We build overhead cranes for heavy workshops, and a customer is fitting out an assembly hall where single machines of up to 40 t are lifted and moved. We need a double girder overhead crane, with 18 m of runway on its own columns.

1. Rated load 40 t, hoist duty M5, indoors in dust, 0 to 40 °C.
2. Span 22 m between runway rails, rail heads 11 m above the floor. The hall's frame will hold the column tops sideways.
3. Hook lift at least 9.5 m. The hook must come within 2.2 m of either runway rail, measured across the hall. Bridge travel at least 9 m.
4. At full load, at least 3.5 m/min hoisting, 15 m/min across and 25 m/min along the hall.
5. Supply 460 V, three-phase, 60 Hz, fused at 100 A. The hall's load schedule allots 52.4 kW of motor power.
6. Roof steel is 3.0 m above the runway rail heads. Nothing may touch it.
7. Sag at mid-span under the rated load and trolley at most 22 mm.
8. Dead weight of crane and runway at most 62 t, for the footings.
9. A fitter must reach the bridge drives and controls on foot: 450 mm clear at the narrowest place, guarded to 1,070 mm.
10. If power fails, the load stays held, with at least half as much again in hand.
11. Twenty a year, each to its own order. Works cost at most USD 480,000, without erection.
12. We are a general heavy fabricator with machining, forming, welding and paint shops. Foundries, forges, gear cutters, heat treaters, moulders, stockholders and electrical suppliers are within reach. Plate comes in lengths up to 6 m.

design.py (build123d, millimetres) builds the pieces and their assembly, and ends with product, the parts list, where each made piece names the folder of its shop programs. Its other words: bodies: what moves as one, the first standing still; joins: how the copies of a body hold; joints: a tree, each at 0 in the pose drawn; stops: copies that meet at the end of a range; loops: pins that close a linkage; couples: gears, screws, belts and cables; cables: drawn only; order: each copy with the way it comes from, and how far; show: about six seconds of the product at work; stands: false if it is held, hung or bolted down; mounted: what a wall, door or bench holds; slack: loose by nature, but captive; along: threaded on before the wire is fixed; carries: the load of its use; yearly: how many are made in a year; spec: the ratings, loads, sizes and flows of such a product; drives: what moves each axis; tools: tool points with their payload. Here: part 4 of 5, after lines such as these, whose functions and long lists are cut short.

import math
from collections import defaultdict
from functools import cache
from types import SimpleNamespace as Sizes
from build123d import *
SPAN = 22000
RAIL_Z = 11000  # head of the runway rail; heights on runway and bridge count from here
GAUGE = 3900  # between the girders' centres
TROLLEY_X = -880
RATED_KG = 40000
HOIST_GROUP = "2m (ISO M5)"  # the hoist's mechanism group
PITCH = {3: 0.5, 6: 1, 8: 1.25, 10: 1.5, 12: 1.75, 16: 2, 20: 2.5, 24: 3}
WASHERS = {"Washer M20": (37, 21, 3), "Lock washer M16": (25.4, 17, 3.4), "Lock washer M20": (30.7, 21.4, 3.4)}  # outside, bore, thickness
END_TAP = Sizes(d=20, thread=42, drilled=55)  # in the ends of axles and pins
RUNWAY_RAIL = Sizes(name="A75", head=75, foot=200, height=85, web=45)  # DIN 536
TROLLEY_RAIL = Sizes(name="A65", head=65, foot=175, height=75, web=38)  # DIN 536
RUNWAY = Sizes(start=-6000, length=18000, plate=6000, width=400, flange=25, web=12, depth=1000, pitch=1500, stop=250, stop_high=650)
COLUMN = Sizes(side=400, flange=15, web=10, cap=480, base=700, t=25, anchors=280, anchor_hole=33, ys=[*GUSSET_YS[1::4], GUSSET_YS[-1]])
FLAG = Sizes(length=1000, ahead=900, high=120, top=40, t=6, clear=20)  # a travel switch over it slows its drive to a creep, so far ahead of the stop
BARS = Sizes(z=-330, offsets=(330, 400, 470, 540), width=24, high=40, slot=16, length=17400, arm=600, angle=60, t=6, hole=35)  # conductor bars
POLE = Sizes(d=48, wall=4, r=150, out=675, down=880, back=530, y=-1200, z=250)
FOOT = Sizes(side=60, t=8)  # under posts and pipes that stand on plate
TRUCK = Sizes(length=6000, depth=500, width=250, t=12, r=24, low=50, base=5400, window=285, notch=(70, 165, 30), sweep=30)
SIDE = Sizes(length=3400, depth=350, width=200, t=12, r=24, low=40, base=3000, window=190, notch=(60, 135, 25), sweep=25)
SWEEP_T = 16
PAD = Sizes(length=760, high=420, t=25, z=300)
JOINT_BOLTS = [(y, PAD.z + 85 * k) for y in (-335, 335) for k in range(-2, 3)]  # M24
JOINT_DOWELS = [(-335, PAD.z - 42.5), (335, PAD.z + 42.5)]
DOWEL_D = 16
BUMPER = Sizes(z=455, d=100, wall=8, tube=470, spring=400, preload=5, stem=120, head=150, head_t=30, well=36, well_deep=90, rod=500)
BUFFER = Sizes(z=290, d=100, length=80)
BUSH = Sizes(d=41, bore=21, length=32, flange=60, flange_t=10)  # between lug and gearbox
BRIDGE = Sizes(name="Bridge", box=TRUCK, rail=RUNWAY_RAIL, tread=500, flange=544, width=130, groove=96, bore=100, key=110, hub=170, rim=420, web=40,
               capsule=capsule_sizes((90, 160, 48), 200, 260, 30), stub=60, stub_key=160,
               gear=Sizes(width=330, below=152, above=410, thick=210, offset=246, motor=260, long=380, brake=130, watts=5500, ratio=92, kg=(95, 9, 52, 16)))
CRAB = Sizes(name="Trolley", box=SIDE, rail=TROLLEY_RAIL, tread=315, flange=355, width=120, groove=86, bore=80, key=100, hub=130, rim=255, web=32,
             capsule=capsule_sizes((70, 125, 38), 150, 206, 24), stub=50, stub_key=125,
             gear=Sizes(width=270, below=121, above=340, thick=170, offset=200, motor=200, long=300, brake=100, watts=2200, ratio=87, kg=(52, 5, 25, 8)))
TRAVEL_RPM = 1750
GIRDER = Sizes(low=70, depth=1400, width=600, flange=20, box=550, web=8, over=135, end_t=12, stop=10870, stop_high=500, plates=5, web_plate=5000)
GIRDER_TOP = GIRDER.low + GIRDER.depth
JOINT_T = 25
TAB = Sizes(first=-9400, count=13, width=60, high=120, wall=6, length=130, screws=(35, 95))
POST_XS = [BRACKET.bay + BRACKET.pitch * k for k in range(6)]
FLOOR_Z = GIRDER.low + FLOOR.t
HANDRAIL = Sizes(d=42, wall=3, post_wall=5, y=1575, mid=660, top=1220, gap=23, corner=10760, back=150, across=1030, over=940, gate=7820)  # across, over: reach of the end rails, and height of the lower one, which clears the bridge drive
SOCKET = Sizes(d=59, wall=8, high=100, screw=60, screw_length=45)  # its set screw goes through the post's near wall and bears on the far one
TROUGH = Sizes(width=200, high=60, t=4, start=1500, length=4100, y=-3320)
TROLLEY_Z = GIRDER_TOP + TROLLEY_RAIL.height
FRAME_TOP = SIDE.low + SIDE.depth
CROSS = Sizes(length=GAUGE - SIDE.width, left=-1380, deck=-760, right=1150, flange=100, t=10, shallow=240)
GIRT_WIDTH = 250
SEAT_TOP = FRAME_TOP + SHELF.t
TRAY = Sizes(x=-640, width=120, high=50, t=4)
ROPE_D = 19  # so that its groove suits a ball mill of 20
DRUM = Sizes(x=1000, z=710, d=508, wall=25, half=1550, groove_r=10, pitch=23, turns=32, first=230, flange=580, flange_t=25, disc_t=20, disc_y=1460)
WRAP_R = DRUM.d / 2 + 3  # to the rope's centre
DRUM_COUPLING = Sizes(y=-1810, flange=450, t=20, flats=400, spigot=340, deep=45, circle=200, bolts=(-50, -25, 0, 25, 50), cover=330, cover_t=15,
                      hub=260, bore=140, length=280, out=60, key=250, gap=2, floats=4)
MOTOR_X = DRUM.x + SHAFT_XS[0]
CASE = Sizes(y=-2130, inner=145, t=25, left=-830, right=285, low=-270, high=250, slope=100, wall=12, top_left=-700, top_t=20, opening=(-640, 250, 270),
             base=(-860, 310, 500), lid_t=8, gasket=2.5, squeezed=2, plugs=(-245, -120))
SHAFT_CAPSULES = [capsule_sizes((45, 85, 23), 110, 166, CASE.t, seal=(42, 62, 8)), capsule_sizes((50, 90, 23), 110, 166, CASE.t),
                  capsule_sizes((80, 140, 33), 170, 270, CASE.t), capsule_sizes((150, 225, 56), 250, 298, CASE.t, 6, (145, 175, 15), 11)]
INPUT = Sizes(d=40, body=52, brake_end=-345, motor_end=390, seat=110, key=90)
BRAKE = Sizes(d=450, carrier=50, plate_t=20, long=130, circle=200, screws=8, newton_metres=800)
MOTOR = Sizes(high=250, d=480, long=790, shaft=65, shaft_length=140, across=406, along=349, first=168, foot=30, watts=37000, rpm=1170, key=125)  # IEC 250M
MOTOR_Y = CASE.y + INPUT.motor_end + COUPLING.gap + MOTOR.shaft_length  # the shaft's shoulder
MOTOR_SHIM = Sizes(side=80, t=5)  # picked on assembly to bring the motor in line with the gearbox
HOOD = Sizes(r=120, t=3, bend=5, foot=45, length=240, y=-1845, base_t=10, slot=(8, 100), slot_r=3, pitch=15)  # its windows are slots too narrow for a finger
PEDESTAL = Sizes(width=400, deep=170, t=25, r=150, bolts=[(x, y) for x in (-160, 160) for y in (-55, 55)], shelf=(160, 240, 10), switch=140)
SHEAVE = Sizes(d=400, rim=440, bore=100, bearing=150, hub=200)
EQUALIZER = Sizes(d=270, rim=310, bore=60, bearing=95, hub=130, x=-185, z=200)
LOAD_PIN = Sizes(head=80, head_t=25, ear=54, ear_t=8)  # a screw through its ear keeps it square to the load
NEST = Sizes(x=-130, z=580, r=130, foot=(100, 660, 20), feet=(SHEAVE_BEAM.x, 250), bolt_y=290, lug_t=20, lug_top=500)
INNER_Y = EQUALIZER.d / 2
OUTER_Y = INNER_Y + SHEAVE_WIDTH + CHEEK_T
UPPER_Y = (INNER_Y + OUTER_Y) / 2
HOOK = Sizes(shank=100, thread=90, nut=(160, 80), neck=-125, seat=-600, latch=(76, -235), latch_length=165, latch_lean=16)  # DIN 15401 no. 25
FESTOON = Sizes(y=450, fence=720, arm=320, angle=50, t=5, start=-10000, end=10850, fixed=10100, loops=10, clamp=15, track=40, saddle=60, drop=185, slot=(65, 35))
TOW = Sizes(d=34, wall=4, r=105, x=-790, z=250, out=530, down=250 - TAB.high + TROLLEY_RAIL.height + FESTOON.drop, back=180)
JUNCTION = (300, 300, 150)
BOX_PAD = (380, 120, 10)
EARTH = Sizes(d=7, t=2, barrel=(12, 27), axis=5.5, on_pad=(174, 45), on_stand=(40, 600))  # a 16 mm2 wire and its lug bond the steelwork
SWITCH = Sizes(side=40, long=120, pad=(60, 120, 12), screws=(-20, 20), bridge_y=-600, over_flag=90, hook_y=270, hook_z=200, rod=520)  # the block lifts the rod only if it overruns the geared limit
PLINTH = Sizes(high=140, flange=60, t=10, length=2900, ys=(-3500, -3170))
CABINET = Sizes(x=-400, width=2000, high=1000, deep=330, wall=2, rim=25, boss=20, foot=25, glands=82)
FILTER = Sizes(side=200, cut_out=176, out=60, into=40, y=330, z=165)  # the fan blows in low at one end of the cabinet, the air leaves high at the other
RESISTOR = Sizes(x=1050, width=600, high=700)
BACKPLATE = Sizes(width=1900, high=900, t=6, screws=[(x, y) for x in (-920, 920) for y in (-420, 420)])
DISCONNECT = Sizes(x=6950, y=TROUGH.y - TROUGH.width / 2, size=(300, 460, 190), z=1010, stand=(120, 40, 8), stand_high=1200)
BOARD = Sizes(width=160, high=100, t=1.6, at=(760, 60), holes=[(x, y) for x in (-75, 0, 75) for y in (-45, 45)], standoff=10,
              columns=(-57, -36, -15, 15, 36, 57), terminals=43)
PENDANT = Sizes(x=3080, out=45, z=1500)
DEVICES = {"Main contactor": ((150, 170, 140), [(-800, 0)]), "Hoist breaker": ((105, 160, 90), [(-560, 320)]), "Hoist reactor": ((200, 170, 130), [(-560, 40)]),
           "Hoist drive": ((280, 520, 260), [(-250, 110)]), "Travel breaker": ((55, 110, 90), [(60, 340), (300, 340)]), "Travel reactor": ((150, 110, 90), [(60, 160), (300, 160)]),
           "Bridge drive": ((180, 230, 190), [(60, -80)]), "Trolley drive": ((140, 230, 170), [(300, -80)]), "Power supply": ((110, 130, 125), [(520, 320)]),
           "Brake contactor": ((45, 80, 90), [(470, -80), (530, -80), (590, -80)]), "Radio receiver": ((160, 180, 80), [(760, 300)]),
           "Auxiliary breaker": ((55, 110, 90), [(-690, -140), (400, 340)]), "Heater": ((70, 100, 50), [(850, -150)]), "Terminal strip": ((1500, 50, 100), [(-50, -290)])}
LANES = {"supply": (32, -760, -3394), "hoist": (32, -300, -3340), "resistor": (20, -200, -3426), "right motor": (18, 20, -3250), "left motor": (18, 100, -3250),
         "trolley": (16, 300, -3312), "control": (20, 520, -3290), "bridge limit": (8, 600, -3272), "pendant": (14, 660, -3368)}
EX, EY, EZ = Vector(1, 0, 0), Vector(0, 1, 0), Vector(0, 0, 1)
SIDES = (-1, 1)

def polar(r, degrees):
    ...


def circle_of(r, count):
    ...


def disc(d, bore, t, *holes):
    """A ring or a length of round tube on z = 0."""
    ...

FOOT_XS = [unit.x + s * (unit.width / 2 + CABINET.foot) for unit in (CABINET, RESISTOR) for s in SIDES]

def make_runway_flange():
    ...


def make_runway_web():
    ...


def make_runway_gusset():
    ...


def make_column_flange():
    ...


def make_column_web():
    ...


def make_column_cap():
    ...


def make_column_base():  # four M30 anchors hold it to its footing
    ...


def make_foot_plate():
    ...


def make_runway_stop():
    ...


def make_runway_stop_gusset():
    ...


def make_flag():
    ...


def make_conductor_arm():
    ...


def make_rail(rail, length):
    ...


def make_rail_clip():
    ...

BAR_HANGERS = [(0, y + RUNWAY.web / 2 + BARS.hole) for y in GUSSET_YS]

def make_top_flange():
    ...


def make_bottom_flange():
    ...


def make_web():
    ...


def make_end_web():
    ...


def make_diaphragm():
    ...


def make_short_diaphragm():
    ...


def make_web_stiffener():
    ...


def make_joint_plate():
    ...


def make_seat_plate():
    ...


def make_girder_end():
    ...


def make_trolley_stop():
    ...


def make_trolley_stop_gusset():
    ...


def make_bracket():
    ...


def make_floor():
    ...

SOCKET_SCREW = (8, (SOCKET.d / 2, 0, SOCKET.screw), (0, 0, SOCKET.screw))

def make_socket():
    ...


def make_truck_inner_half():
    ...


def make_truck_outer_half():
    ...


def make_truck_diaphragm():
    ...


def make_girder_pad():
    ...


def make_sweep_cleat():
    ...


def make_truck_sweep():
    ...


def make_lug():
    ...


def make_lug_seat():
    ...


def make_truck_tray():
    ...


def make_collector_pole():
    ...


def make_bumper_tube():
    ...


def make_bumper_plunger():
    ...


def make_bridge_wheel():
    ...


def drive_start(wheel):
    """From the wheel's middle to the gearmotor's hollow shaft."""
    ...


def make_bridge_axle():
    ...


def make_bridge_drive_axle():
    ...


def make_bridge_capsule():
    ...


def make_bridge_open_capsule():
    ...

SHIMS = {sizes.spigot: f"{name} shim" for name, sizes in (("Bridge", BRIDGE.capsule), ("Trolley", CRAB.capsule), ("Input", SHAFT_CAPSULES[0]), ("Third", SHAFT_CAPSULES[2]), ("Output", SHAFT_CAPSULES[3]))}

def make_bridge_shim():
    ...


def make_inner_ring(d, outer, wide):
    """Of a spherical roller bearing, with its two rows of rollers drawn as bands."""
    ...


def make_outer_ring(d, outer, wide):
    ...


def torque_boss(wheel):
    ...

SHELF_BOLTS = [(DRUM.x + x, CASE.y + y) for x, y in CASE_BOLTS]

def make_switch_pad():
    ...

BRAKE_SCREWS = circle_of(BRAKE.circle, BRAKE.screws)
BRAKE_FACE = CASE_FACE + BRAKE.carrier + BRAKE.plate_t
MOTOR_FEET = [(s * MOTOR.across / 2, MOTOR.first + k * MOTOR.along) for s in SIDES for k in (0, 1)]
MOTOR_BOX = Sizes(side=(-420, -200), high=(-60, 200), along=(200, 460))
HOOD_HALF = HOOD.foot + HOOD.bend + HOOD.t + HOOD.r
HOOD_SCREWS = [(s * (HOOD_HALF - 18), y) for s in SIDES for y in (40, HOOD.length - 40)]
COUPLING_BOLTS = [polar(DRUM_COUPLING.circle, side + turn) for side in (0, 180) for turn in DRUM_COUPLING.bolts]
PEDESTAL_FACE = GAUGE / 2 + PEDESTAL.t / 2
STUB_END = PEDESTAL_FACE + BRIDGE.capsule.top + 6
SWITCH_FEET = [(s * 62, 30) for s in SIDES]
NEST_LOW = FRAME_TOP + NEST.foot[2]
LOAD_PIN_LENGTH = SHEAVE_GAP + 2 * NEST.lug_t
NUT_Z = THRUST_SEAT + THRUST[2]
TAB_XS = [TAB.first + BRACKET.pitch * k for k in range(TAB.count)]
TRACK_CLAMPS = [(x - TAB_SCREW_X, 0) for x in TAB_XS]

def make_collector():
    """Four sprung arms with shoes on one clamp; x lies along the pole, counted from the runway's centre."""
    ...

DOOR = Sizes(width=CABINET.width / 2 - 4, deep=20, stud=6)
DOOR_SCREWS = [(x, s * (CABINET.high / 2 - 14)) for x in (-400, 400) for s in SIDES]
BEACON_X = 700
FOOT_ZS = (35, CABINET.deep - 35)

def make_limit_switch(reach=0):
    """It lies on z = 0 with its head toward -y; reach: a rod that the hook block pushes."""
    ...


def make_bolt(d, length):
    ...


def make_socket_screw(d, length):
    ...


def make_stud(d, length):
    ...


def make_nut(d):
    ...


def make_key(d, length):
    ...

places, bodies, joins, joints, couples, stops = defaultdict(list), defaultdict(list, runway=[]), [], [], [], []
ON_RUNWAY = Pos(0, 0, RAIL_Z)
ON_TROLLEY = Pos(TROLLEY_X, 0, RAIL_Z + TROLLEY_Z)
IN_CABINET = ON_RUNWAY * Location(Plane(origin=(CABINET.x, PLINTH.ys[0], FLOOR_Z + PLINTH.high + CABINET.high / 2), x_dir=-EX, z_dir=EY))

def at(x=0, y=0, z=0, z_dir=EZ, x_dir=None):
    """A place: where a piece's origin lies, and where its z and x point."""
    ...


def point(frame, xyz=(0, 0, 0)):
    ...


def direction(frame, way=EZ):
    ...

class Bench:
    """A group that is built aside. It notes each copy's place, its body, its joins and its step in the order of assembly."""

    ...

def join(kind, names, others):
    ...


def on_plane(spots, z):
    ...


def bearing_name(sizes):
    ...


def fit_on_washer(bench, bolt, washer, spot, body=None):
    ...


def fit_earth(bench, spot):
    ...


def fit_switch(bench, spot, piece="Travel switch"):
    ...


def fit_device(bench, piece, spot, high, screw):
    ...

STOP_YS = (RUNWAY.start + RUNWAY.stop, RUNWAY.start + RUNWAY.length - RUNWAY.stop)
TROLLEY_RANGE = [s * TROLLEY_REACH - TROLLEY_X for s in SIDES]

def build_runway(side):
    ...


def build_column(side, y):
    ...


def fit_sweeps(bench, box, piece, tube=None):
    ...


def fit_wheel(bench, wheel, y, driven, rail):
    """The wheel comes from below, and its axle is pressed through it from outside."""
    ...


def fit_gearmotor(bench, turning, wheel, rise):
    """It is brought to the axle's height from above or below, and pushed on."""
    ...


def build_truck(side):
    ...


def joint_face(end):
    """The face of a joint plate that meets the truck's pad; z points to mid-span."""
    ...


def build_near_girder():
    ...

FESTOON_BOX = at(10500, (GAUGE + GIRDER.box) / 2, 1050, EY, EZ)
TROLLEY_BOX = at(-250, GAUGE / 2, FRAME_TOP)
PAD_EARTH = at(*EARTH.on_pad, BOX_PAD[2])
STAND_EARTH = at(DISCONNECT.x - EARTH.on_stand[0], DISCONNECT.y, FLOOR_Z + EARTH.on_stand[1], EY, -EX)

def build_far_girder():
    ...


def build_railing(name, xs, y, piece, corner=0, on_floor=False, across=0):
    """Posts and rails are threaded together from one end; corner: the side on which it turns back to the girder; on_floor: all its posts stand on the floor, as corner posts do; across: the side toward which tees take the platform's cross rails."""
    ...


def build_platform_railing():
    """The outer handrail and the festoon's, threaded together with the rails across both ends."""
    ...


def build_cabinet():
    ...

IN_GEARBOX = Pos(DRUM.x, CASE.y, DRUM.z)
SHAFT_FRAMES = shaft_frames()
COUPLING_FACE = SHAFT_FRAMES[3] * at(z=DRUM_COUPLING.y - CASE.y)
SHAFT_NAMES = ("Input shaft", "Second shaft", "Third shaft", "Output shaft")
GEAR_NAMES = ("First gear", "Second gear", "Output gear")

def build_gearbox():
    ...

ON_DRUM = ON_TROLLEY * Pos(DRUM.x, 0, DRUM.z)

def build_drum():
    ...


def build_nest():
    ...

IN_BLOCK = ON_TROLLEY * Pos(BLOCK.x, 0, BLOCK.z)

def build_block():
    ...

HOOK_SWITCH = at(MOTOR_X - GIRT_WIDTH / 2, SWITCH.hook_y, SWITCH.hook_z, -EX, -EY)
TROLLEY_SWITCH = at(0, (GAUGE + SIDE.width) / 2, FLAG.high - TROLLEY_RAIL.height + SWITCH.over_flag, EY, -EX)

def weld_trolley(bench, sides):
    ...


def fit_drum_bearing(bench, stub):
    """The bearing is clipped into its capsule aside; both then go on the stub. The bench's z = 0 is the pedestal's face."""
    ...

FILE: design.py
def fit_pedestal(bench):
    stand = bench.aside("pedestal")
    base = stand.put("Pedestal base", at(DRUM.x, GAUGE / 2, SEAT_TOP))
    upright = stand.put("Pedestal", at(DRUM.x, PEDESTAL_FACE, DRUM.z, -EY), way=EZ, weld=base)
    on_shelf = at(DRUM.x, PEDESTAL_FACE + PEDESTAL.shelf[1] / 2, DRUM.z - PEDESTAL.switch)
    stand.put("Switch shelf", on_shelf * at(z=-PEDESTAL.shelf[2]), way=EY, weld=upright)
    bench.take(stand, EY, 400)
    bench.put("Bolt M20x45", *[at(DRUM.x + x, GAUGE / 2 + y, SEAT_TOP + PEDESTAL.t) for x, y in PEDESTAL.bolts], travel=500)
    fit_drum_bearing(bench.view(at(DRUM.x, PEDESTAL_FACE, DRUM.z, EY)), ["Drum stub-1"])
    _, hub = bench.unit(("Geared switch", on_shelf, None), ("Geared switch hub", at(DRUM.x, STUB_END + 2, DRUM.z, EY), "drum"), way=EY)
    join("clamp", [hub], ["Drum stub-1"])
    bench.put("Bolt M8x16", *[on_shelf * at(x, y, 8) for x, y in SWITCH_FEET])


def build_trolley():
    bench = Bench("trolley", "trolley", ON_TROLLEY)
    sides = {s: Pos(0, s * GAUGE / 2, 0) * Rot(0, 0, -90 * s) for s in SIDES}
    weld_trolley(bench, sides)
    for s in SIDES:
        beam, rail = bench.view(sides[s]), f"Trolley rail-{(s + 3) // 2}"
        fit_wheel(beam, CRAB, -s * SIDE.base / 2, False, rail)
        fit_gearmotor(*fit_wheel(beam, CRAB, s * SIDE.base / 2, True, rail), CRAB, -700)
        fit_sweeps(beam, SIDE, "Trolley sweep")
    for e in SIDES:
        bench.put("Buffer", *[at(e * (SIDE.length / 2 + SWEEP_T), s * GAUGE / 2, BUFFER.z, e * EX) for s in SIDES])
    fit_switch(bench, TROLLEY_SWITCH)
    bench.take(build_gearbox(), EZ, 700)
    bench.put("Bolt M20x45", *on_plane(SHELF_BOLTS, SEAT_TOP + CASE.t), travel=700)
    bench.take(build_drum(), [EY * DRUM_COUPLING.length, EZ * 900])
    for x, y in COUPLING_BOLTS:
        fit_on_washer(bench, "Bolt M20x45", "Lock washer M20", IN_GEARBOX * COUPLING_FACE * at(x, y, -DRUM_COUPLING.t, -EZ), "drum")
    fit_pedestal(bench)
    fast = IN_GEARBOX * SHAFT_FRAMES[0]
    bench.put("Coupling", fast * at(z=INPUT.motor_end - INPUT.seat), body="motor shaft")
    motor = at(MOTOR_X, MOTOR_Y, DRUM.z, EY, EZ)
    bench.put("Motor shim", *[motor * at(-MOTOR.high - MOTOR_SHIM.t, y, z, EX, -math.copysign(1, y) * EZ) for y, z in MOTOR_FEET], travel=100)
    bench.unit(("Hoist motor", motor, None), ("Hoist rotor", fast * at(z=MOTOR_Y - CASE.y), "motor shaft"), ("Encoder", motor * at(z=MOTOR.long), None),
               way=[EY * (MOTOR.shaft_length + 20), EZ * 700])
    for s in SIDES:
        bench.put("Nut M20", *[motor * at(MOTOR.foot - MOTOR.high, y, z, EX) for y, z in MOTOR_FEET if s * y > 0], way=s * EX, travel=100)
    bench.put("Bolt M20x130", *[motor * at(FRAME_TOP - DRUM.z, y, z, -EX) for y, z in MOTOR_FEET], travel=500)
    bench.put("Hood", at(MOTOR_X - HOOD_HALF, HOOD.y, FRAME_TOP + HOOD.base_t), travel=700)
    bench.put("Bolt M8x12", *[at(MOTOR_X + x, HOOD.y + y, FRAME_TOP + HOOD.base_t + HOOD.t) for x, y in HOOD_SCREWS], travel=700)
    brake = at(MOTOR_X, CASE.y - BRAKE_FACE, DRUM.z, -EY)
    bench.put("Brake plate", brake * at(z=-BRAKE.plate_t))
    bench.put("Bolt M12x90", *[brake * at(x, y) for x, y in circle_of(SHAFT_CAPSULES[0].circle, 4)])
    bench.unit(("Hoist brake", brake, None), ("Hoist brake disc", fast * at(0, 0, -BRAKE_FACE, -EZ), "motor shaft"), way=-EY)
    bench.put("Screw M12x130", *[brake * at(x, y, BRAKE.long - 15) for x, y in BRAKE_SCREWS])
    fit_switch(bench, HOOK_SWITCH, "Hook switch")
    bench.take(build_nest(), EZ, 1000)
    bench.put("Bolt M12x35", *[at(x, s * NEST.bolt_y, NEST_LOW) for x in NEST.feet for s in SIDES], travel=700)
    fit_device(bench, "Junction box", TROLLEY_BOX * at(0, 0, BOX_PAD[2], EZ, EY), JUNCTION[1], "Bolt M8x12")
    fit_earth(bench, TROLLEY_BOX * PAD_EARTH)
    return bench


# ---------------------------------------------------------------- On site
TRACK = Pos(0, GAUGE / 2 + FESTOON.y, GIRDER_TOP + TAB.high)
CARRIER_XS = [FESTOON.fixed + (TROLLEY_X + TOW.x - FESTOON.fixed) * k / FESTOON.loops for k in range(FESTOON.loops + 1)]
CARRIER_BODIES = ["bridge", *[f"carrier {k}" for k in range(1, FESTOON.loops + 1)]]
PENDANT_Y = -GAUGE / 2 - HANDRAIL.y - PENDANT.out
PENDANT_GRIP = [PENDANT.x, PENDANT_Y, PENDANT.z + 70]


def fit_festoon(site):
    arms = [at(x + FESTOON.angle / 2, (GAUGE + GIRDER.width) / 2 - TAB.length, GIRDER_TOP + TAB.high, EY, -EX) for x in TAB_XS]
    site.put("Festoon arm", *arms, way=EY, travel=800)
    for z in TAB.screws:
        site.put("Nut M10", *[arm * at(30, -TAB.wall, z, -EY) for arm in arms], way=EY, travel=TAB.length + 20)
    site.put("Bolt M10x25", *[arm * at(30, FESTOON.t, z, EY) for arm in arms for z in TAB.screws], travel=40)
    site.put("Carrier", TRACK * at(CARRIER_XS[-1]), way=[-EY * 70, -EZ * 1500], body=CARRIER_BODIES[-1])
    track = site.put("Track", TRACK, way=EX, travel=SPAN)
    site.put("Bolt M10x16", *[TRACK * at(x, y, FESTOON.t) for x, y in TRACK_CLAMPS], travel=100)
    for k in range(FESTOON.loops - 1, -1, -1):
        site.put("Carrier", TRACK * at(CARRIER_XS[k]), way=EX, travel=SPAN / 2 + 500 - CARRIER_XS[k], body=CARRIER_BODIES[k], clamp=[] if k else track)
    for k in range(1, FESTOON.loops + 1):
        share = k / FESTOON.loops
        joints.append({"name": CARRIER_BODIES[k], "type": "slide", "on": "bridge", "moves": CARRIER_BODIES[k], "at": point(ON_RUNWAY * TRACK, (CARRIER_XS[k], 0, 0)),
                       "axis": [1, 0, 0], "range": [share * end for end in TROLLEY_RANGE]})
        if k < FESTOON.loops:
            couples.append({"follows": CARRIER_BODIES[k], "drive": "trolley", "ratio": share, "cable": True})


def erect():
    site = Bench("site", "bridge", ON_RUNWAY)
    for side in SIDES:
        caps = []
        for y in COLUMN.ys:
            column, cap = build_column(side, y)
            site.take(column, EZ, 1500)
            caps.append((cap[0], column.frame))
        beam, low = build_runway(side)
        site.take(beam, EZ, 1500)
        joins.extend([cap, low.nearest(spot), "weld"] for cap, spot in caps)
    drives = []
    for side in SIDES:
        truck, drive = build_truck(side)
        site.take(truck, EZ, 1500)
        drives.append(drive)
    for side, girder in zip(SIDES, (build_near_girder(), build_far_girder())):
        site.take(girder, [EY * 900, EZ * 1500] if side < 0 else EZ, 1500)  # the walkway slides under the drive axles
        for end in SIDES:
            joint = site.view(Pos(0, side * GAUGE / 2, 0) * joint_face(end))
            pad = f"Girder pad-{2 * (end > 0) + (2 if side * end < 0 else 1)}"
            joint.put("Dowel", *on_plane(JOINT_DOWELS, -PAD.t), travel=100, press=[pad])
            joint.put("Bolt M24x55", *on_plane(JOINT_BOLTS, JOINT_T), travel=100)
    for axle, turning in drives:
        fit_gearmotor(site.view(ON_RUNWAY.inverse() * axle.frame), turning, BRIDGE, 1600)
    for s in SIDES:
        site.take(build_railing(f"handrail {s:+}", [s * x for x in POST_XS], -GAUGE / 2 - HANDRAIL.y, "Handrail", s), EZ, 1400)
    fit_device(site, "Junction box", FESTOON_BOX * at(0, 0, BOX_PAD[2], EZ, EY), JUNCTION[1], "Bolt M8x12")  # before the handrail that runs past it
    site.take(build_platform_railing(), EZ, 1400)
    far_wall = math.sqrt((HANDRAIL.d / 2 - HANDRAIL.post_wall) ** 2 - (SOCKET_SCREW[0] / 2) ** 2)
    for socket in places["Socket"]:
        site.put("Set screw", ON_RUNWAY.inverse() * socket * at(SOCKET.screw_length - far_wall, 0, SOCKET.screw, EX), travel=60)
    site.take(build_cabinet(), EZ, 1400)
    plinth_top = FLOOR_Z + PLINTH.high
    site.put("Braking resistors", at(RESISTOR.x, PLINTH.ys[0], plinth_top + RESISTOR.high / 2, EY, -EX), way=EZ, travel=1400)
    site.put("Bolt M10x16", *[at(x, PLINTH.ys[0] + z, plinth_top + 5) for x in FOOT_XS for z in FOOT_ZS], travel=1400)
    fit_device(site, "Disconnect", at(DISCONNECT.x, DISCONNECT.y, DISCONNECT.z, EY, -EX), DISCONNECT.size[1], "Bolt M8x12")
    fit_earth(site, STAND_EARTH)
    fit_earth(site, FESTOON_BOX * PAD_EARTH)
    site.put("Conductor bar", *[at(SPAN / 2 + x, 0, BARS.z) for x in BARS.offsets], way=EY, travel=RUNWAY.length, body="runway")
    site.put("Bolt M8x16", *[at(SPAN / 2 + x, y, BARS.z + BARS.t) for x in BARS.offsets for _, y in BAR_HANGERS], travel=100, body="runway")
    site.take(build_trolley(), EZ, 2000)
    fit_festoon(site)
    site.take(build_block(), -EZ, 2000)
    site.put("Pendant", at(PENDANT.x, PENDANT_Y, PENDANT.z - RAIL_Z), way=-EY, body="pendant")
    return site.steps


ORDER = erect()


# ================================================================ Rope and wiring
EARTH_GREEN = "#7ab648 plastic"


def route(body, frame, corners, d):
    """Points and directions along straight runs, with bends of 3.3 diameters."""
    corners = [Vector(*c) for c in corners]
    ways = [(b - a).normalized() for a, b in zip(corners, corners[1:])]
    stations = [(corners[0], ways[0])]
    for corner, before, after in zip(corners[1:], ways, ways[1:]):
        back = max(3.3 * d * math.tan(math.radians(before.get_angle(after)) / 2), d)
        stations += [(corner - before * back, before), (corner + after * back, after)]
    return [[body, point(frame, spot), direction(frame, way)] for spot, way in [*stations, (corners[-1], ways[-1])]]


def cable(d, body, frame, *corners, finish="black rubber"):
    return {"d": d, "finish": finish, "through": route(body, frame, corners, d)}


def over(body, frame, centre, r, start, turn, across=EX):
    """Five points of an arc in the plane of across and z, from the angle start through turn."""
    out = []
    for a in (start + turn * k / 4 for k in range(5)):
        (u, v), (du, dv) = polar(r, a), polar(1, a + math.copysign(90, turn))
        out.append([body, point(frame, Vector(centre) + across * u + EZ * v), direction(frame, across * du + EZ * dv)])
    return out


def rope():
    """One rope: the wraps on each half of the drum, and eight falls that meet on the equalizer."""
    r, lean, lengths, halves = SHEAVE.d / 2, 20, [], []
    for s in SIDES:
        shell = ON_DRUM * at(0, 0, 0, s * EY, -EX)
        wraps = [["drum", point(shell, (*polar(WRAP_R, s * a), DRUM.first + DRUM.pitch * a / 360)), direction(shell, Vector(*polar(1, s * (a + 90)), DRUM.pitch / (2 * math.pi * WRAP_R)))]
                 for a in range(lean, 360 * DRUM.turns - 4, 55)]
        lengths.append(wraps)
        halves.append([over("trolley", ON_TROLLEY, (DRUM.x, s * DRUM.first, DRUM.z), WRAP_R, 180 - lean, 1)[0], *over("block", IN_BLOCK, (0, s * OUTER_Y, 0), r, -lean / 2, lean / 2 - 180),
                       *over("trolley", ON_TROLLEY, (NEST.x, s * UPPER_Y, NEST.z), r, 180, -180), *over("block", IN_BLOCK, (0, s * INNER_Y, 0), r, 0, -180)])
    back = [[body, spot, [-v for v in way]] for body, spot, way in halves[1][::-1]]
    lengths.append([*halves[0], *over("trolley", ON_TROLLEY, (EQUALIZER.x, 0, EQUALIZER.z), INNER_Y, 180, -180, EY), *back])
    return [{"d": ROPE_D, "finish": "steel", "through": through_points} for through_points in lengths]


def bridge_cables():
    strip_z = FLOOR_Z + PLINTH.high + CABINET.high / 2 + DEVICES["Terminal strip"][1][0][1] - DEVICES["Terminal strip"][0][1] / 2
    lying = lambda name: FLOOR_Z + TROUGH.t + 3 + LANES[name][0] / 2
    run = lambda name, *corners: cable(LANES[name][0], "bridge", ON_RUNWAY, *corners)

    def from_cabinet(name, way=1):
        _, u, lane = LANES[name]
        x, y = CABINET.x - u, PLINTH.ys[0] + CABINET.glands
        return [(x, y, strip_z), (x, y, lying(name)), (x + way * 500, lane + 0.5, lying(name))]

    def to_tray(name, shift):
        x, y, z = 10200 + shift, -2400 - shift, lying(name)
        tray_x = SPAN / 2 + TRUCK.width / 2 + 25 + shift
        return [(x, LANES[name][2], z), (x, y, z), (10700, y, z), (10700, y, 680), (tray_x, y, 680), (tray_x, y, 407 + LANES[name][0] / 2)]

    box = FESTOON_BOX.position
    out = []
    for name, shift, x in (("hoist", 38, -90), ("trolley", 68, -10), ("control", 92, 70)):
        tray_x, _, z = (path := to_tray(name, shift))[-1]
        y, rise = box.Y + 90, 640 + shift
        out.append(run(name, *from_cabinet(name), *path, (tray_x, y, z), (tray_x, y, rise), (box.X + x, y, rise), (box.X + x, y, box.Z - JUNCTION[1] / 2)))
    lane, z, under = LANES["supply"][2], lying("supply"), DISCONNECT.z - DISCONNECT.size[1] / 2
    out.append(run("supply", *from_cabinet("supply"), (DISCONNECT.x - 80, lane, z), (DISCONNECT.x - 80, lane, under)))
    tray_x, _, tray_z = (path := to_tray("supply", 0))[-1]
    pole_x, low = SPAN / 2 + TRUCK.width / 2 + FOOT.t + POLE.out + 45, POLE.z - POLE.down - 80
    out.append(run("supply", (DISCONNECT.x + 80, lane, under), (DISCONNECT.x + 80, lane, z), *path, (tray_x, POLE.y - 500, tray_z), (tray_x, POLE.y, 520), (pole_x, POLE.y, 520),
                   (pole_x, POLE.y, low), (SPAN / 2 + BARS.offsets[2] + 20, POLE.y, low)))
    tray_x, _, tray_z = (path := to_tray("bridge limit", 112))[-1]
    x, y = SPAN / 2 + TRUCK.width / 2 + SWITCH.pad[2] + SWITCH.side / 2, SWITCH.bridge_y
    out.append(run("bridge limit", *from_cabinet("bridge limit"), *path, (tray_x, y, tray_z), (tray_x, y, 490), (tray_x + 60, y, 490), (tray_x + 60, y, 300), (x, y, 300),
                   (x, y, FLAG.high - RUNWAY_RAIL.height + SWITCH.over_flag + 40)))
    g = BRIDGE.gear
    for s, name in zip(SIDES, ("left motor", "right motor")):
        x, z = s * (SPAN / 2 - drive_start(BRIDGE) - 10 - g.thick - 130), BRIDGE.tread / 2 + g.offset + g.motor / 2 + 30
        out.append(run(name, *from_cabinet(name, s), (x, LANES[name][2], lying(name)), (x, -3000, lying(name)), (x, -3000, z), (x, -TRUCK.base / 2 - 60, z)))
    y = LANES["resistor"][2]
    out.append(run("resistor", *from_cabinet("resistor"), (RESISTOR.x, y, lying("resistor")), (RESISTOR.x, y, FLOOR_Z + PLINTH.high)))
    y, top = LANES["pendant"][2], HANDRAIL.top + 45
    out.append(run("pendant", *from_cabinet("pendant"), (PENDANT.x, y, lying("pendant")), (PENDANT.x, y, top), (PENDANT.x, PENDANT_Y, top), (PENDANT.x, PENDANT_Y, PENDANT_GRIP[2] - RAIL_Z)))
    out[-1]["through"][-1][0] = "pendant"
    return out


def festoon_cables():
    out, box, hang = [], FESTOON_BOX.position, 450
    for k, d in enumerate((14, 10, 10)):  # flat cables, by their thickness: hoist power, trolley power, control
        y, z, r = GAUGE / 2 + FESTOON.y + 45 * (k - 1), GIRDER_TOP + TAB.high - FESTOON.drop, FESTOON.saddle + d / 2 + 1
        side, low = box.X - JUNCTION[0] / 2, box.Z - 60 + 40 * k
        points = route("bridge", ON_RUNWAY, [(side, box.Y + 80, low), (side - 50, box.Y + 80, low), (FESTOON.fixed + r, y, low), (FESTOON.fixed + r, y, z - 100)], d)
        for n, (body, x) in enumerate(zip(CARRIER_BODIES, CARRIER_XS)):
            points += [[body, point(ON_RUNWAY, (x + r, y, z - hang)), [0, 0, 1]]] * (n > 0) + over(body, ON_RUNWAY, (x, y, z), r, 0, 180)
            points += [[body, point(ON_RUNWAY, (x - r, y, z - hang)), [0, 0, -1]]] * (n < FESTOON.loops)
        x, low, outside, high = TOW.x - r, z - TROLLEY_Z - 180 + 25 * k, GAUGE / 2 + FESTOON.y + 180 - 25 * k, FRAME_TOP + 110 - 30 * k
        gland, face = TROLLEY_BOX.position.X - 100, (GAUGE + JUNCTION[0]) / 2
        points += route("trolley", ON_TROLLEY, [(x, y, low + 80), (x, y, low), (x, outside, low), (x, outside, high), (x, face + 80, high), (gland, face + 80, high), (gland, face, high)], d)
        out.append({"d": d, "finish": "orange rubber", "through": points})
    return out


def trolley_cables():
    run = lambda d, *corners: cable(d, "trolley", ON_TROLLEY, *corners)
    box, half = TROLLEY_BOX.position, JUNCTION[0] / 2

    def in_tray(d, lane, y, end):
        x, z = TRAY.x + lane, FRAME_TOP + TRAY.t + 3 + d / 2
        return [(box.X - half, y, 480), (x, y, 480), (x, y - 400, z), (x, end, z)]

    box_y, brake_y, encoder_y = MOTOR_Y + sum(MOTOR_BOX.along) / 2, CASE.y - BRAKE_FACE - 60, MOTOR_Y + MOTOR.long + 40
    hook_x, wheel_x, c5 = MOTOR_X - GIRT_WIDTH / 2 - SWITCH.pad[2] - SWITCH.side / 2, SIDE.base / 2, CROSS.right - 40
    motor_y = GAUGE / 2 - drive_start(CRAB) - 10 - CRAB.gear.thick - 130
    switch = TROLLEY_SWITCH.position + Vector(0, SWITCH.pad[2] + SWITCH.side / 2, 40)
    return [run(32, *in_tray(32, -16, 1960, box_y), (TRAY.x - 16, box_y, 760), (MOTOR_X + MOTOR_BOX.side[0], box_y, 760)),
            run(10, *in_tray(10, -44, 2020, -2150), (TRAY.x - 44, -2150, DRUM.z), (TRAY.x - 44, brake_y, DRUM.z), (MOTOR_X - BRAKE.d / 2, brake_y, DRUM.z)),
            run(8, *in_tray(8, 12, 1910, encoder_y), (TRAY.x + 12, encoder_y, DRUM.z), (MOTOR_X - 50, encoder_y, DRUM.z)),
            run(8, *in_tray(8, 26, 1880, 0), (TRAY.x + 26, 0, 760), (150, 0, 760), (150, 0, EQUALIZER.z), (EQUALIZER.x + LOAD_PIN_LENGTH / 2 + LOAD_PIN.head_t, 0, EQUALIZER.z)),
            run(8, *in_tray(8, 40, 1850, SWITCH.hook_y), (TRAY.x + 40, SWITCH.hook_y, 500), (hook_x, SWITCH.hook_y, 500), (hook_x, SWITCH.hook_y, SWITCH.hook_z + 40)),
            run(8, (box.X + 100, box.Y + half, 470), (box.X + 100, 2260, 470), (DRUM.x, 2260, 470), (DRUM.x, 2260, 640), (DRUM.x, PEDESTAL_FACE + PEDESTAL.shelf[1] / 2 + 110, 640)),
            run(8, (box.X + half, switch.Y, 450), (switch.X, switch.Y, 450), switch),
            run(14, (box.X, box.Y - half, 450), (box.X, 1740, 450), (box.X + 300, 1740, 400), (c5, 1740, 400), (c5, -motor_y, 400), (1330, -motor_y, 400), (1330, -motor_y, 500),
                (wheel_x - 60, -motor_y, 500)),
            run(14, (box.X - 40, box.Y - half, 450), (box.X - 40, 1710, 450), (box.X + 300, 1710, 400), (c5 + 40, 1710, 400), (c5 + 40, motor_y, 400), (1330, motor_y, 400), (1330, motor_y, 500),
                (wheel_x - 60, motor_y, 500))]


def cabinet_wires():
    """Looms between the devices; a terminal is a device, its top (1) or bottom (-1), how far from its middle, and which copy."""
    def end(piece, side, shift=0, copy=0):
        (_, high, _), spots = DEVICES[piece]
        return spots[copy][0] + shift, spots[copy][1] + side * high / 2

    strip = lambda x: (x, end("Terminal strip", 1)[1])
    drop = lambda a: [a, strip(a[0])]
    via = lambda a, y, b: [a, (a[0], y), (b[0], y), b]
    board = lambda column, side: (BOARD.at[0] + BOARD.columns[column], BOARD.at[1] + side * (BOARD.terminals + 4))
    looms = [(16, drop(end("Main contactor", -1, 40))), (16, via(end("Main contactor", 1, 40), 462, end("Hoist breaker", 1, -25))),
             (8, via(end("Hoist breaker", 1, 25), 440, end("Travel breaker", 1, -15))), (8, via(end("Travel breaker", 1, 15), 440, end("Travel breaker", 1, -15, 1))),
             (16, [end("Hoist breaker", -1), end("Hoist reactor", 1)]), (16, via(end("Hoist reactor", -1), -215, end("Hoist drive", -1, -110))),
             (16, drop(end("Hoist drive", -1, -50))), (10, drop(end("Hoist drive", -1, 50))), (6, drop(end("Hoist drive", -1, 90))),
             (6, drop(end("Hoist drive", -1, 120))), (5, drop(end("Auxiliary breaker", -1))), (5, via(end("Auxiliary breaker", 1), 475, end("Power supply", 1, -30))),
             (5, via(end("Travel breaker", 1, 15, 1), 440, end("Auxiliary breaker", 1, -15, 1))), (5, via(end("Auxiliary breaker", -1, 0, 1), -5, end("Brake contactor", 1, -10))),
             *[(5, via(end("Brake contactor", 1, 10, k), -5, end("Brake contactor", 1, -10, k + 1))) for k in (0, 1)],
             (5, via(end("Power supply", -1), 215, strip(620))), (5, via(end("Radio receiver", -1, -30), 128, strip(630))),
             (5, via(end("Power supply", -1, 30), 190, board(0, 1))), (5, via(end("Power supply", -1, 45), 170, end("Radio receiver", -1, -50))),
             (5, [*via(end("Radio receiver", -1, -70), 145, (655, -20)), (board(0, -1)[0], -20), board(0, -1)]), (5, via(end("Heater", -1), -250, strip(695))),
             (5, [*via(board(1, 1), 180, (446, 462)), (-830, 462), end("Main contactor", 1, -30)]),
             *[(5, via(board(k, -1), -40 - 12 * k, strip(630 + 11 * k))) for k in range(1, 6)]]
    for k, drive in enumerate(("Bridge drive", "Trolley drive")):
        looms += [(8, [end("Travel breaker", -1, 0, k), end("Travel reactor", 1, 0, k)]), (8, [end("Travel reactor", -1, 0, k), end(drive, 1)]), (8, drop(end(drive, -1, -40)))]
        looms += [(6, drop(end(drive, -1, shift))) for shift in (-15, 25)]  # to its resistor; from radio and pendant
    for k, drive in enumerate(("Hoist drive", "Bridge drive", "Trolley drive")):
        looms += [(5, drop(end("Brake contactor", -1, 8, k))), (5, via(end(drive, -1, 60), -225 - 8 * k, end("Brake contactor", -1, -2, k)))]
    for k, drive in ((2, "Hoist drive"), (3, "Hoist drive"), (4, "Bridge drive"), (5, "Trolley drive")):  # the hoist's permits, and full speed for bridge and trolley
        lane, x = 96 - 7 * k, end(drive, 1, DEVICES[drive][0][0] / 2)[0]
        looms += [(5, via(board(k, 1), 122 + 7 * k, (470 - 7 * k, lane)) + ([(x, lane)] if k < 4 else [(x - 30, lane), (x - 30, end(drive, 1)[1])]))]
    z = CABINET.wall + CABINET.boss + BACKPLATE.t + 14
    wires = [cable(d, "bridge", IN_CABINET, *[(x, y, z + d / 2) for x, y in corners], finish="black plastic" if d > 6 else "blue plastic") for d, corners in looms]
    wire = lambda finish, *corners: cable(5, "bridge", IN_CABINET, *corners, finish=finish)
    low, (corner_x, corner_y), fan_x = end("Terminal strip", -1)[1], BACKPLATE.screws[0], CABINET.width / 2 - FILTER.into
    wires += [wire("blue plastic", (*end("Radio receiver", 1, -60), z), (BEACON_X, 430, z), (BEACON_X, 430, 130), (BEACON_X, CABINET.high / 2 - 12, 130)),
              wire("blue plastic", (685, low, z), (685, -400, z), (fan_x - 30, -400, z), (fan_x - 30, -400, 95), (fan_x, -400, 95)),
              wire(EARTH_GREEN, (-790, low, z - 10), (-790, corner_y, z - 10), (corner_x + 7, corner_y, z - 10))]
    return wires + [wire(EARTH_GREEN, (x, low, z), (x, -400, z), (x, -400, 300), (x, 0, 300), (x, 0, CABINET.deep + DOOR.stud)) for x in (s * CABINET.width / 4 for s in SIDES)]


def earth_wires():
    """From the earth terminal of the disconnect and of each junction box to a lug on the steelwork."""
    start, to_box = (0, EARTH.barrel[1], EARTH.axis), [(0, 75, EARTH.axis), (JUNCTION[1] / 2 - EARTH.on_pad[0], 75, EARTH.axis)]
    rise = DISCONNECT.z - DISCONNECT.size[1] / 2 - STAND_EARTH.position.Z
    return [cable(EARTH.d, body, frame, start, *corners, finish=EARTH_GREEN) for body, frame, corners in (
        ("bridge", ON_RUNWAY * STAND_EARTH, [(0, rise, EARTH.axis)]), ("bridge", ON_RUNWAY * FESTOON_BOX * PAD_EARTH, to_box), ("trolley", ON_TROLLEY * TROLLEY_BOX * PAD_EARTH, to_box))]


# ================================================================ The pieces
YELLOW, GREY, BLACK, ZINC = "#f2a900 paint", "#d9d9dc paint", "#1c1c1e paint", "zinc steel"
S355, S235, ALLOY, GEAR_STEEL = "structural steel S355", "mild steel S235", "alloy steel 42CrMo4", "case-hardening steel 16MnCr5"
pieces = {}


def made(material, finish, *names):
    pieces.update({name: {"folder": name.lower().replace(" ", "_"), "material": material, "finish": finish} for name in names})


def bought(name, sold_as, finish, kg, material="steel", **more):
    pieces[name] = {"bought": sold_as, "finish": finish, "material": material, "grams": round(1000 * kg), **more}


def thread(d, start, end, male=False, pitch=None):
    return {"male": male, "d": d, "pitch": pitch or PITCH[d], "from": list(start), "to": list(end)}


made(S355, GREY, "Runway flange", "Runway web", "Runway gusset", "Runway stop", "Runway stop gusset", "Column base", "Column web", "Column flange", "Column cap")
made(S235, GREY, "Conductor arm")
made(S355, YELLOW, "Top flange", "Bottom flange", "Web", "End web", "Diaphragm", "Short diaphragm", "Web stiffener", "Joint plate", "Seat plate", "Girder end", "Trolley stop",
     "Trolley stop gusset", "Tab", "Bracket", "Truck inner half", "Truck outer half", "Truck diaphragm", "Truck sweep", "Sweep cleat", "Lug", "Lug seat", "Bumper tube", "Bumper plunger",
     "Bridge capsule", "Bridge open capsule", "Trolley capsule", "Trolley open capsule", "End cap", "Side beam half", "Trolley sweep", "Cross channel", "Deck channel",
     "Sheave beam", "Girt", "Shelf", "Shelf front", "Shelf rib", "Motor bearer", "Pedestal pad", "Pedestal base", "Pedestal", "Case side", "Case base", "Case nose",
     "Case end", "Case top", "Lid", "Input capsule", "Brake capsule", "Second capsule", "Third capsule", "Output capsule", "Output open capsule", "Brake plate",
     "Hub flange", "Stub flange", "Hub disc", "Stub disc", "Drum stub", "Nest cheek", "Nest foot", "Equalizer lug", "Hanger", "Block cheek", "Block spacer",
     "Guard post", "Guard rail", "Guard return", "Drum guard", "Tow arm")
made(S235, YELLOW, "Flag", "Foot plate", "Floor", "End floor", "Platform floor", "Bay floor", "Shield", "Shield rib", "Trough", "Truck tray", "Collector pole", "Deck",
     "Toe plate", "Side toe plate", "Trolley tray", "Box pad", "Switch pad", "Hood", "Hood base", "Switch shelf",
     "Rope guard", "Back plinth", "Front plinth", "Disconnect stand")
made(S355, "#5e3028 paint", "Girder pad")
made(S235, "#4a3510 paint", "Lamp arm")
made(S355, GREY, "Socket")
made(S355, BLACK, "Post", "Corner post", "Handrail", "Corner rail", "Return rail", "Platform rail", "Stile", "End rail", "Cross rail")
made(S235, ZINC, "Festoon arm")
made("aluminium 5052-H32", "aluminium", "Mounting plate")
made("steel DC01", "steel", *SHIMS.values())
made(S235, "steel", "Motor shim")
made("ductile iron", YELLOW, "Bridge wheel", "Trolley wheel")  # grade 700-2
made(ALLOY, YELLOW, "Crosshead")
made(S355, YELLOW, "Drum hub")
made(ALLOY, "steel", "Bridge axle", "Bridge drive axle", "Trolley axle", "Trolley drive axle", "Output shaft", "Nest pin", "Block pin")
made(GEAR_STEEL, "steel", *GEAR_NAMES, *SHAFT_NAMES[:3])
made(S355, "dark steel", "Right hand shell", "Left hand shell")
made(S235, YELLOW, "Floor tie")
made("rubber NBR", "black rubber", "Lid gasket")
made("FR4", "green", "Relay board")
made(S355, YELLOW, "Coupling ring", "Pedestal capsule")
pieces["Truck sweep"]["threads"] = [thread(16, (0, BUMPER.z, SWEEP_T), (0, BUMPER.z, 0))]

# Screws without a lock nut or lock washer are set with threadlocker, and the gearbox's shims, flanges and threads with anaerobic sealant; neither is drawn
for name in places:
    if name.split()[0] in ("Bolt", "Screw", "Nut", "Washer"):
        pieces[name] = {"bought": {"Bolt": "ISO4017", "Screw": "ISO4762", "Nut": "ISO7040", "Washer": "ISO7089"}[name.split()[0]] + " " + name.split()[1]}
    elif name.startswith("Lock washer"):
        bought(name, "pair of wedge lock washers for {}, {} x {} x {}".format(name.split()[-1], *WASHERS[name]), ZINC, 0.01)
    elif name.startswith("Key"):
        w, h, length = map(int, name.split()[1].split("x"))
        bought(name, f"parallel key DIN6885 A {w} x {h} x {length}, steel C45", "steel", 7.5e-6 * w * h * length, "steel C45")
pieces["Set screw"], pieces["Tie rod"], pieces["Dowel"] = {"bought": f"ISO4026 M8x{SOCKET.screw_length}"}, {"bought": f"ROD M16x{BUMPER.rod}"}, {"bought": f"ISO2338 {DOWEL_D}x50"}
for sizes, number, kg in zip((BRIDGE.capsule, CRAB.capsule, *SHAFT_CAPSULES), ("BS2-2218-2RS, sealed", "BS2-2214-2RS, sealed", "22209", "22210", "22216", "23030"), (3.7, 1.8, 0.58, 0.63, 2.1, 7.9)):
    for ring, share in (("inner", 0.6), ("outer", 0.4)):
        bought(f"{bearing_name(sizes)} {ring} ring", "spherical roller bearing {}, {} x {} x {}".format(number, *sizes.bearing), "ground steel", share * kg, "bearing steel 100Cr6")

for wheel, amps in ((BRIDGE, 10), (CRAB, 4.2)):
    g = wheel.gear
    sold_as = f"shaft-mounted helical gearbox with brake motor 460 V {g.watts / 1000} kW {amps} A {TRAVEL_RPM} rpm, ratio {g.ratio}, hollow shaft {wheel.stub}, spring-applied disc brake"
    bought(f"{wheel.name} gearbox", sold_as, YELLOW, g.kg[0], "cast iron", threads=[thread(20, (torque_boss(wheel), 0, 10), (torque_boss(wheel), 0, 40))])
    bought(f"{wheel.name} gearbox output", sold_as, "steel", g.kg[1])
    bought(f"{wheel.name} motor", sold_as, "#8a8d90 paint" if wheel is BRIDGE else YELLOW, g.kg[2], "aluminium")
    bought(f"{wheel.name} brake", sold_as, YELLOW, g.kg[3])
# Rails, conductor bars and festoon track come in shorter lengths that are joined on site; each is drawn in one
bought("Runway rail", "crane rail DIN 536 A75, 17.5 m", "dark steel", 56.2 * 17.5)
bought("Trolley rail", "crane rail DIN 536 A65, 21.74 m", YELLOW, 43.1 * 21.74)
bought("Rail clip", "weld-on rail clip with clamping nose", "steel", 0.8, S355)
bought("Conductor bar", "shrouded conductor bar 600 V 160 A with insulated hangers and end feed, 17.4 m", "#d9d9dc plastic", 17, "copper in PVC",
       threads=[thread(8, (x, y, 0), (x, y, -14)) for x, y in BAR_HANGERS])
bought("Collector", "four-pole sprung current collector 600 V 125 A with pole clamp", "black plastic", 6, "PA6-GF30 V0")
for name, sold_as in (("Top tee", "three-socket tee"), ("Cross", "two-socket cross"), ("Elbow", "elbow"), ("Tee", "single-socket tee")):
    bought(name, f"handrail tube clamp 42 mm, {sold_as}", ZINC, 0.7, "cast iron")
bought("Bumper spring", f"polyurethane buffer spring 78 x 18 x {BUMPER.spring + BUMPER.preload}, 90 Shore A", "#d8b040 rubber", 2.2, "polyurethane rubber")
bought("Buffer", "rubber crane buffer 100 x 80 with stud M12", "black rubber", 0.9, "rubber NR", threads=[thread(12, (0, 0, 0), (0, 0, -SWEEP_T), True)])
bought("Torque bush", f"flanged rubber torque arm bush with steel sleeve, {BUSH.d} x {BUSH.bore} x {BUSH.length}", "black rubber", 0.1, "rubber NR")
bought("Input seal", "rotary shaft seal 42 x 62 x 8, type A, nbr", "black rubber", 0.03, "rubber NBR")
bought("Output seal", "rotary shaft seal 145 x 175 x 15, type A, nbr", "black rubber", 0.2, "rubber NBR")
bought("Oil plug", "screw plug DIN910 M20x1.5, steel, hexagon head 19, with sealing ring", ZINC, 0.07, threads=[thread(20, (0, 0, 0), (0, 0, -14), True, 1.5)])
bought("Breather", "gearbox breather M20x1.5", "brass", 0.1, "brass", threads=[thread(20, (0, 0, 0), (0, 0, -12), True, 1.5)])
HOIST_MOTOR = f"IEC foot motor 250M B3, 460 V 37 kW 60 A {MOTOR.rpm} rpm, with thermostats and 1024-line encoder"
bought("Hoist motor", HOIST_MOTOR, YELLOW, 290, "cast iron")
bought("Hoist rotor", HOIST_MOTOR, "steel", 130)
bought("Encoder", HOIST_MOTOR, "black paint", 1.5, "aluminium")
bought("Coupling", "flexible jaw coupling 190, 1900 N m, keyed bores 40 and 65 with set screws", YELLOW, 26, "cast iron")
HOIST_BRAKE = f"spring-applied disc brake {BRAKE.newton_metres} N m, coil 460 V 200 W with rectifier, bore 40"
bought("Hoist brake", HOIST_BRAKE, "#8a8d94 paint", 72, "cast iron")
bought("Hoist brake disc", HOIST_BRAKE, "steel", 12)
BARREL_COUPLING = "barrel coupling for rope drums, flange 450 to SEB 666212, 54000 N m, 75 kN radial, tilts 1 degree, floats 4 mm each way, long hub with keyed bore 140"
bought("Drum coupling", BARREL_COUPLING, YELLOW, 28)
bought("Drum coupling hub", BARREL_COUPLING, "steel", 88)
bought("Shaft circlip", "shaft circlip DIN 471 90 x 3, groove 86.5 x 3.15", "blackened spring steel", 0.045, "spring steel")
bought("Bore circlip", "bore circlip DIN 472 160 x 4, groove 165 x 4.15", "blackened spring steel", 0.14, "spring steel")
bought("Rope clamp", "drum rope clamp plate for rope 19, M16", ZINC, 0.35)
for name, sizes, kg in (("Sheave", SHEAVE, 28), ("Equalizer", EQUALIZER, 13)):
    sold_as = f"cast steel rope sheave {sizes.d} for rope 19, with sealed roller bearing, bore {sizes.bore}"
    bought(name, sold_as, YELLOW, kg, "cast steel")
    bought(f"{name} bearing", sold_as, "ground steel", kg / 8, "bearing steel 100Cr6")
bought("Load pin", "load measuring pin 60, 150 kN, with amplifier 24 V and overload contact", "stainless steel", 3, "stainless steel 420", threads=[thread(20, (0, 0, 0), (0, 0, END_TAP.thread))])
FORGED_HOOK = f"forged single hook DIN 15401 no. 25, class V, for {RATED_KG // 1000} t in mechanism group {HOIST_GROUP}, with sprung safety latch"
bought("Hook", FORGED_HOOK, BLACK, 160, ALLOY, threads=[thread(HOOK.thread, (0, 0, NUT_Z + HOOK.nut[1]), (0, 0, NUT_Z), True, 10)])
bought("Latch", FORGED_HOOK, ZINC, 0.3)
bought("Hook nut", "hook nut DIN 15413 Rd 90 x 10 with locking piece", "blackened steel", 8.5, threads=[thread(HOOK.thread, (0, 0, 0), (0, 0, HOOK.nut[1]), False, 10)])
for name, kg in (("Thrust washer", 1.8), ("Thrust race", 3.1)):
    bought(name, "thrust ball bearing 51320, 100 x 170 x 55", "ground steel", kg, "bearing steel 100Cr6")
for name, kg in (("Geared switch", 2), ("Geared switch hub", 0.3)):
    bought(name, "geared rotary limit switch 24 V, two cams, with clamp hub 20", "#c0281e plastic" if kg > 1 else "steel", kg, "aluminium")
bought("Travel switch", "inductive limit switch 24 V, 40 x 40 x 120, range 20", "#e07010 plastic", 0.25, "PBT-GF30")
bought("Hook switch", "hook block limit switch 24 V with weighted rod", "#c0281e paint", 1.4, "aluminium")
bought("Track", "festoon C-rail 40 x 40 with support clamps, 20.85 m", ZINC, 61, threads=[thread(10, (x, y, 0), (x, y, -FESTOON.clamp)) for x, y in TRACK_CLAMPS])
bought("Carrier", "festoon cable trolley for C-rail 40, saddle 120, with clamp and towing slot", ZINC, 2.2)
ENCLOSURE = "steel enclosure 2000 x 1000 x 330, IP54, with feet, glands, filter fan 24 V 20 W and outlet filter"
bought("Filter fan", ENCLOSURE, "light grey plastic", 1.2, "PC V0")
bought("Outlet filter", ENCLOSURE, "light grey plastic", 0.5, "PC V0")
bought("Cabinet", ENCLOSURE, "#b8bab2 paint", 95,
       threads=[*[thread(8, (x, y, CABINET.wall + CABINET.boss), (x, y, CABINET.wall)) for x, y in BACKPLATE.screws],
                *[thread(6, (x + s * CABINET.width / 4, y, CABINET.deep), (x + s * CABINET.width / 4, y, CABINET.deep - 12)) for s in SIDES for x, y in DOOR_SCREWS],
                thread(20, (BEACON_X, CABINET.high / 2, 130), (BEACON_X, CABINET.high / 2 - 12, 130), False, 1.5)])
bought("Door", "gasketed enclosure door 1000 x 1000 with handle and earth stud", "#b8bab2 paint", 18)
bought("Braking resistors", "braking resistor bank 750 V 30 kW at 40 %, three sections in a vented case", ZINC, 70)
bought("Disconnect", "lockable fused disconnect switch 600 V 100 A, three-pole", "#77797c paint", 16)
bought("Junction box", "steel terminal box 300 x 300 x 150, 600 V 100 A, with glands", "#b8bab2 paint", 6)
bought("Beacon", "flashing beacon with horn 24 V 6 W", "orange plastic", 0.5, "PC", threads=[thread(20, (0, 0, 0), (0, 0, -12), True, 1.5)])
bought("Pendant", "pendant station 24 V with emergency stop button, six push buttons and a key switch", "#f2c200 plastic", 1.4, "PP")
bought("Cable grip", "strain relief clamp for a cable of 14 on a rail of 42", ZINC, 0.3)
bought("Earth lug", "crimped earth lug 16 mm2 for M8", "tin", 0.01, "copper")
bought("Standoff", "brass spacer post for circuit boards, M3 stud and M3 socket, 10 high", "brass", 0.002, "brass",
       threads=[thread(3, (0, 0, 0), (0, 0, -6), True), thread(3, (0, 0, BOARD.standoff), (0, 0, BOARD.standoff - 7))])
for name, sold_as, finish, kg in (
        ("Main contactor", "three-pole contactor 600 V 115 A, coil 24 V", "dark grey plastic", 3.6), ("Hoist breaker", "circuit breaker 600 V 100 A, three-pole", "black plastic", 2),
        ("Hoist reactor", "line reactor 460 V 80 A", "copper", 12), ("Hoist drive", "closed-loop vector drive 460 V 45 kW 91 A with brake chopper", "dark grey plastic", 26),
        ("Travel breaker", "adjustable circuit breaker 600 V 10 to 32 A, three-pole", "black plastic", 0.5), ("Travel reactor", "line reactor 460 V 25 A", "copper", 5),
        ("Bridge drive", "variable-frequency drive 460 V 15 kW 31 A with brake chopper", "dark grey plastic", 6),
        ("Trolley drive", "variable-frequency drive 460 V 5.5 kW 14 A with brake chopper", "dark grey plastic", 3.6), ("Power supply", "fused power supply 460 V to 24 V 10 A", "aluminium", 1.4),
        ("Brake contactor", "contactor 600 V 9 A, coil 24 V", "light grey plastic", 0.35), ("Radio receiver", "crane radio receiver 24 V with stop relay", "#e07010 plastic", 1.2),
        ("Auxiliary breaker", "circuit breaker 600 V 6 A, two-pole", "black plastic", 0.4),
        ("Heater", "self-regulating enclosure heater 24 V 50 W with thermostat and thermal fuse", "aluminium", 0.4), ("Terminal strip", "terminal strip 600 V 125 A with earth terminals, on its rail", "light grey plastic", 5)):
    bought(name, sold_as, finish, kg, "PC V0")


def copies(name, shape):
    return [place * shape for place in places[name]]


if __name__ == "__main__":
    assembly = Compound(children=[
        *copies("Column base", make_column_base()),  # Column base
        *copies("Column web", make_column_web()),  # Column web
        *copies("Column flange", make_column_flange()),  # Column flange
        *copies("Column cap", make_column_cap()),  # Column cap
        *copies("Runway flange", make_runway_flange()),  # Runway flange
        *copies("Runway web", make_runway_web()),  # Runway web
        *copies("Runway gusset", make_runway_gusset()),  # Runway gusset
        *copies("Runway stop", make_runway_stop()),  # Runway stop
        *copies("Runway stop gusset", make_runway_stop_gusset()),  # Runway stop gusset
        *copies("Runway rail", make_rail(RUNWAY_RAIL, STOP_YS[1] - STOP_YS[0])),  # Runway rail
        *copies("Rail clip", make_rail_clip()),  # Rail clip
        *copies("Conductor arm", make_conductor_arm()),  # Conductor arm
        *copies("Flag", make_flag()),  # Flag
        *copies("Truck outer half", make_truck_outer_half()),  # Truck outer half
        *copies("Truck diaphragm", make_truck_diaphragm()),  # Truck diaphragm
        *copies("Truck inner half", make_truck_inner_half()),  # Truck inner half
        *copies("Sweep cleat", make_sweep_cleat()),  # Sweep cleat
        *copies("Lug seat", make_lug_seat()),  # Lug seat
        *copies("Lug", make_lug()),  # Lug
        *copies("Girder pad", make_girder_pad()),  # Girder pad
        *copies("Truck sweep", make_truck_sweep()),  # Truck sweep
        *copies("Bumper tube", make_bumper_tube()),  # Bumper tube
        *copies("Bolt M12x35", make_bolt(12, 35)),  # Bolt M12x35
        *copies("Tie rod", make_stud(16, BUMPER.rod)),  # Tie rod
        *copies("Bumper spring", disc(78, 18, BUMPER.spring + BUMPER.preload)),  # Bumper spring
        *copies("Bumper plunger", make_bumper_plunger()),  # Bumper plunger
        *copies("Nut M16", make_nut(16)),  # Nut M16
        *copies("Bridge wheel", make_bridge_wheel()),  # Bridge wheel
        *copies("Bridge axle", make_bridge_axle()),  # Bridge axle
        *copies("Key 28x16x110", make_key(100, 110)),  # Key 28x16x110
        *copies("Bearing 90x160 inner ring", make_inner_ring(*BRIDGE.capsule.bearing)),  # Bearing 90x160 inner ring
        *copies("Bearing 90x160 outer ring", make_outer_ring(*BRIDGE.capsule.bearing)),  # Bearing 90x160 outer ring
        *copies("Bridge shim", make_bridge_shim()),  # Bridge shim
        *copies("Bridge capsule", make_bridge_capsule()),  # Bridge capsule
        *copies("Bolt M12x30", make_bolt(12, 30)),  # Bolt M12x30
        *copies("Bridge drive axle", make_bridge_drive_axle()),  # Bridge drive axle
        *copies("Key 18x11x160", make_key(60, 160)),  # Key 18x11x160
        *copies("Bridge open capsule", make_bridge_open_capsule()),  # Bridge open capsule
        *copies("Truck tray", make_truck_tray()),  # Truck tray
        *copies("Switch pad", make_switch_pad()),  # Switch pad
        *copies("Foot plate", make_foot_plate()),  # Foot plate
        *copies("Collector pole", make_collector_pole()),  # Collector pole
        *copies("Collector", make_collector()),  # Collector
        *copies("Travel switch", make_limit_switch()),  # Travel switch
        *copies("Screw M6x50", make_socket_screw(6, 50)),  # Screw M6x50
        *copies("Top flange", make_top_flange()),  # Top flange
        *copies("Diaphragm", make_diaphragm()),  # Diaphragm
        *copies("Short diaphragm", make_short_diaphragm()),  # Short diaphragm
        *copies("End web", make_end_web()),  # End web
        *copies("Web", make_web()),  # Web
        *copies("Web stiffener", make_web_stiffener()),  # Web stiffener
        *copies("Bottom flange", make_bottom_flange()),  # Bottom flange
        *copies("Seat plate", make_seat_plate()),  # Seat plate
        *copies("Joint plate", make_joint_plate()),  # Joint plate
        *copies("Girder end", make_girder_end()),  # Girder end
        *copies("Trolley stop", make_trolley_stop()),  # Trolley stop
        *copies("Trolley stop gusset", make_trolley_stop_gusset()),  # Trolley stop gusset
        *copies("Trolley rail", make_rail(TROLLEY_RAIL, 2 * GIRDER.stop)),  # Trolley rail
        *copies("Bracket", make_bracket()),  # Bracket
        *copies("Socket", make_socket()),  # Socket
        *copies("Floor", make_floor()),  # Floor
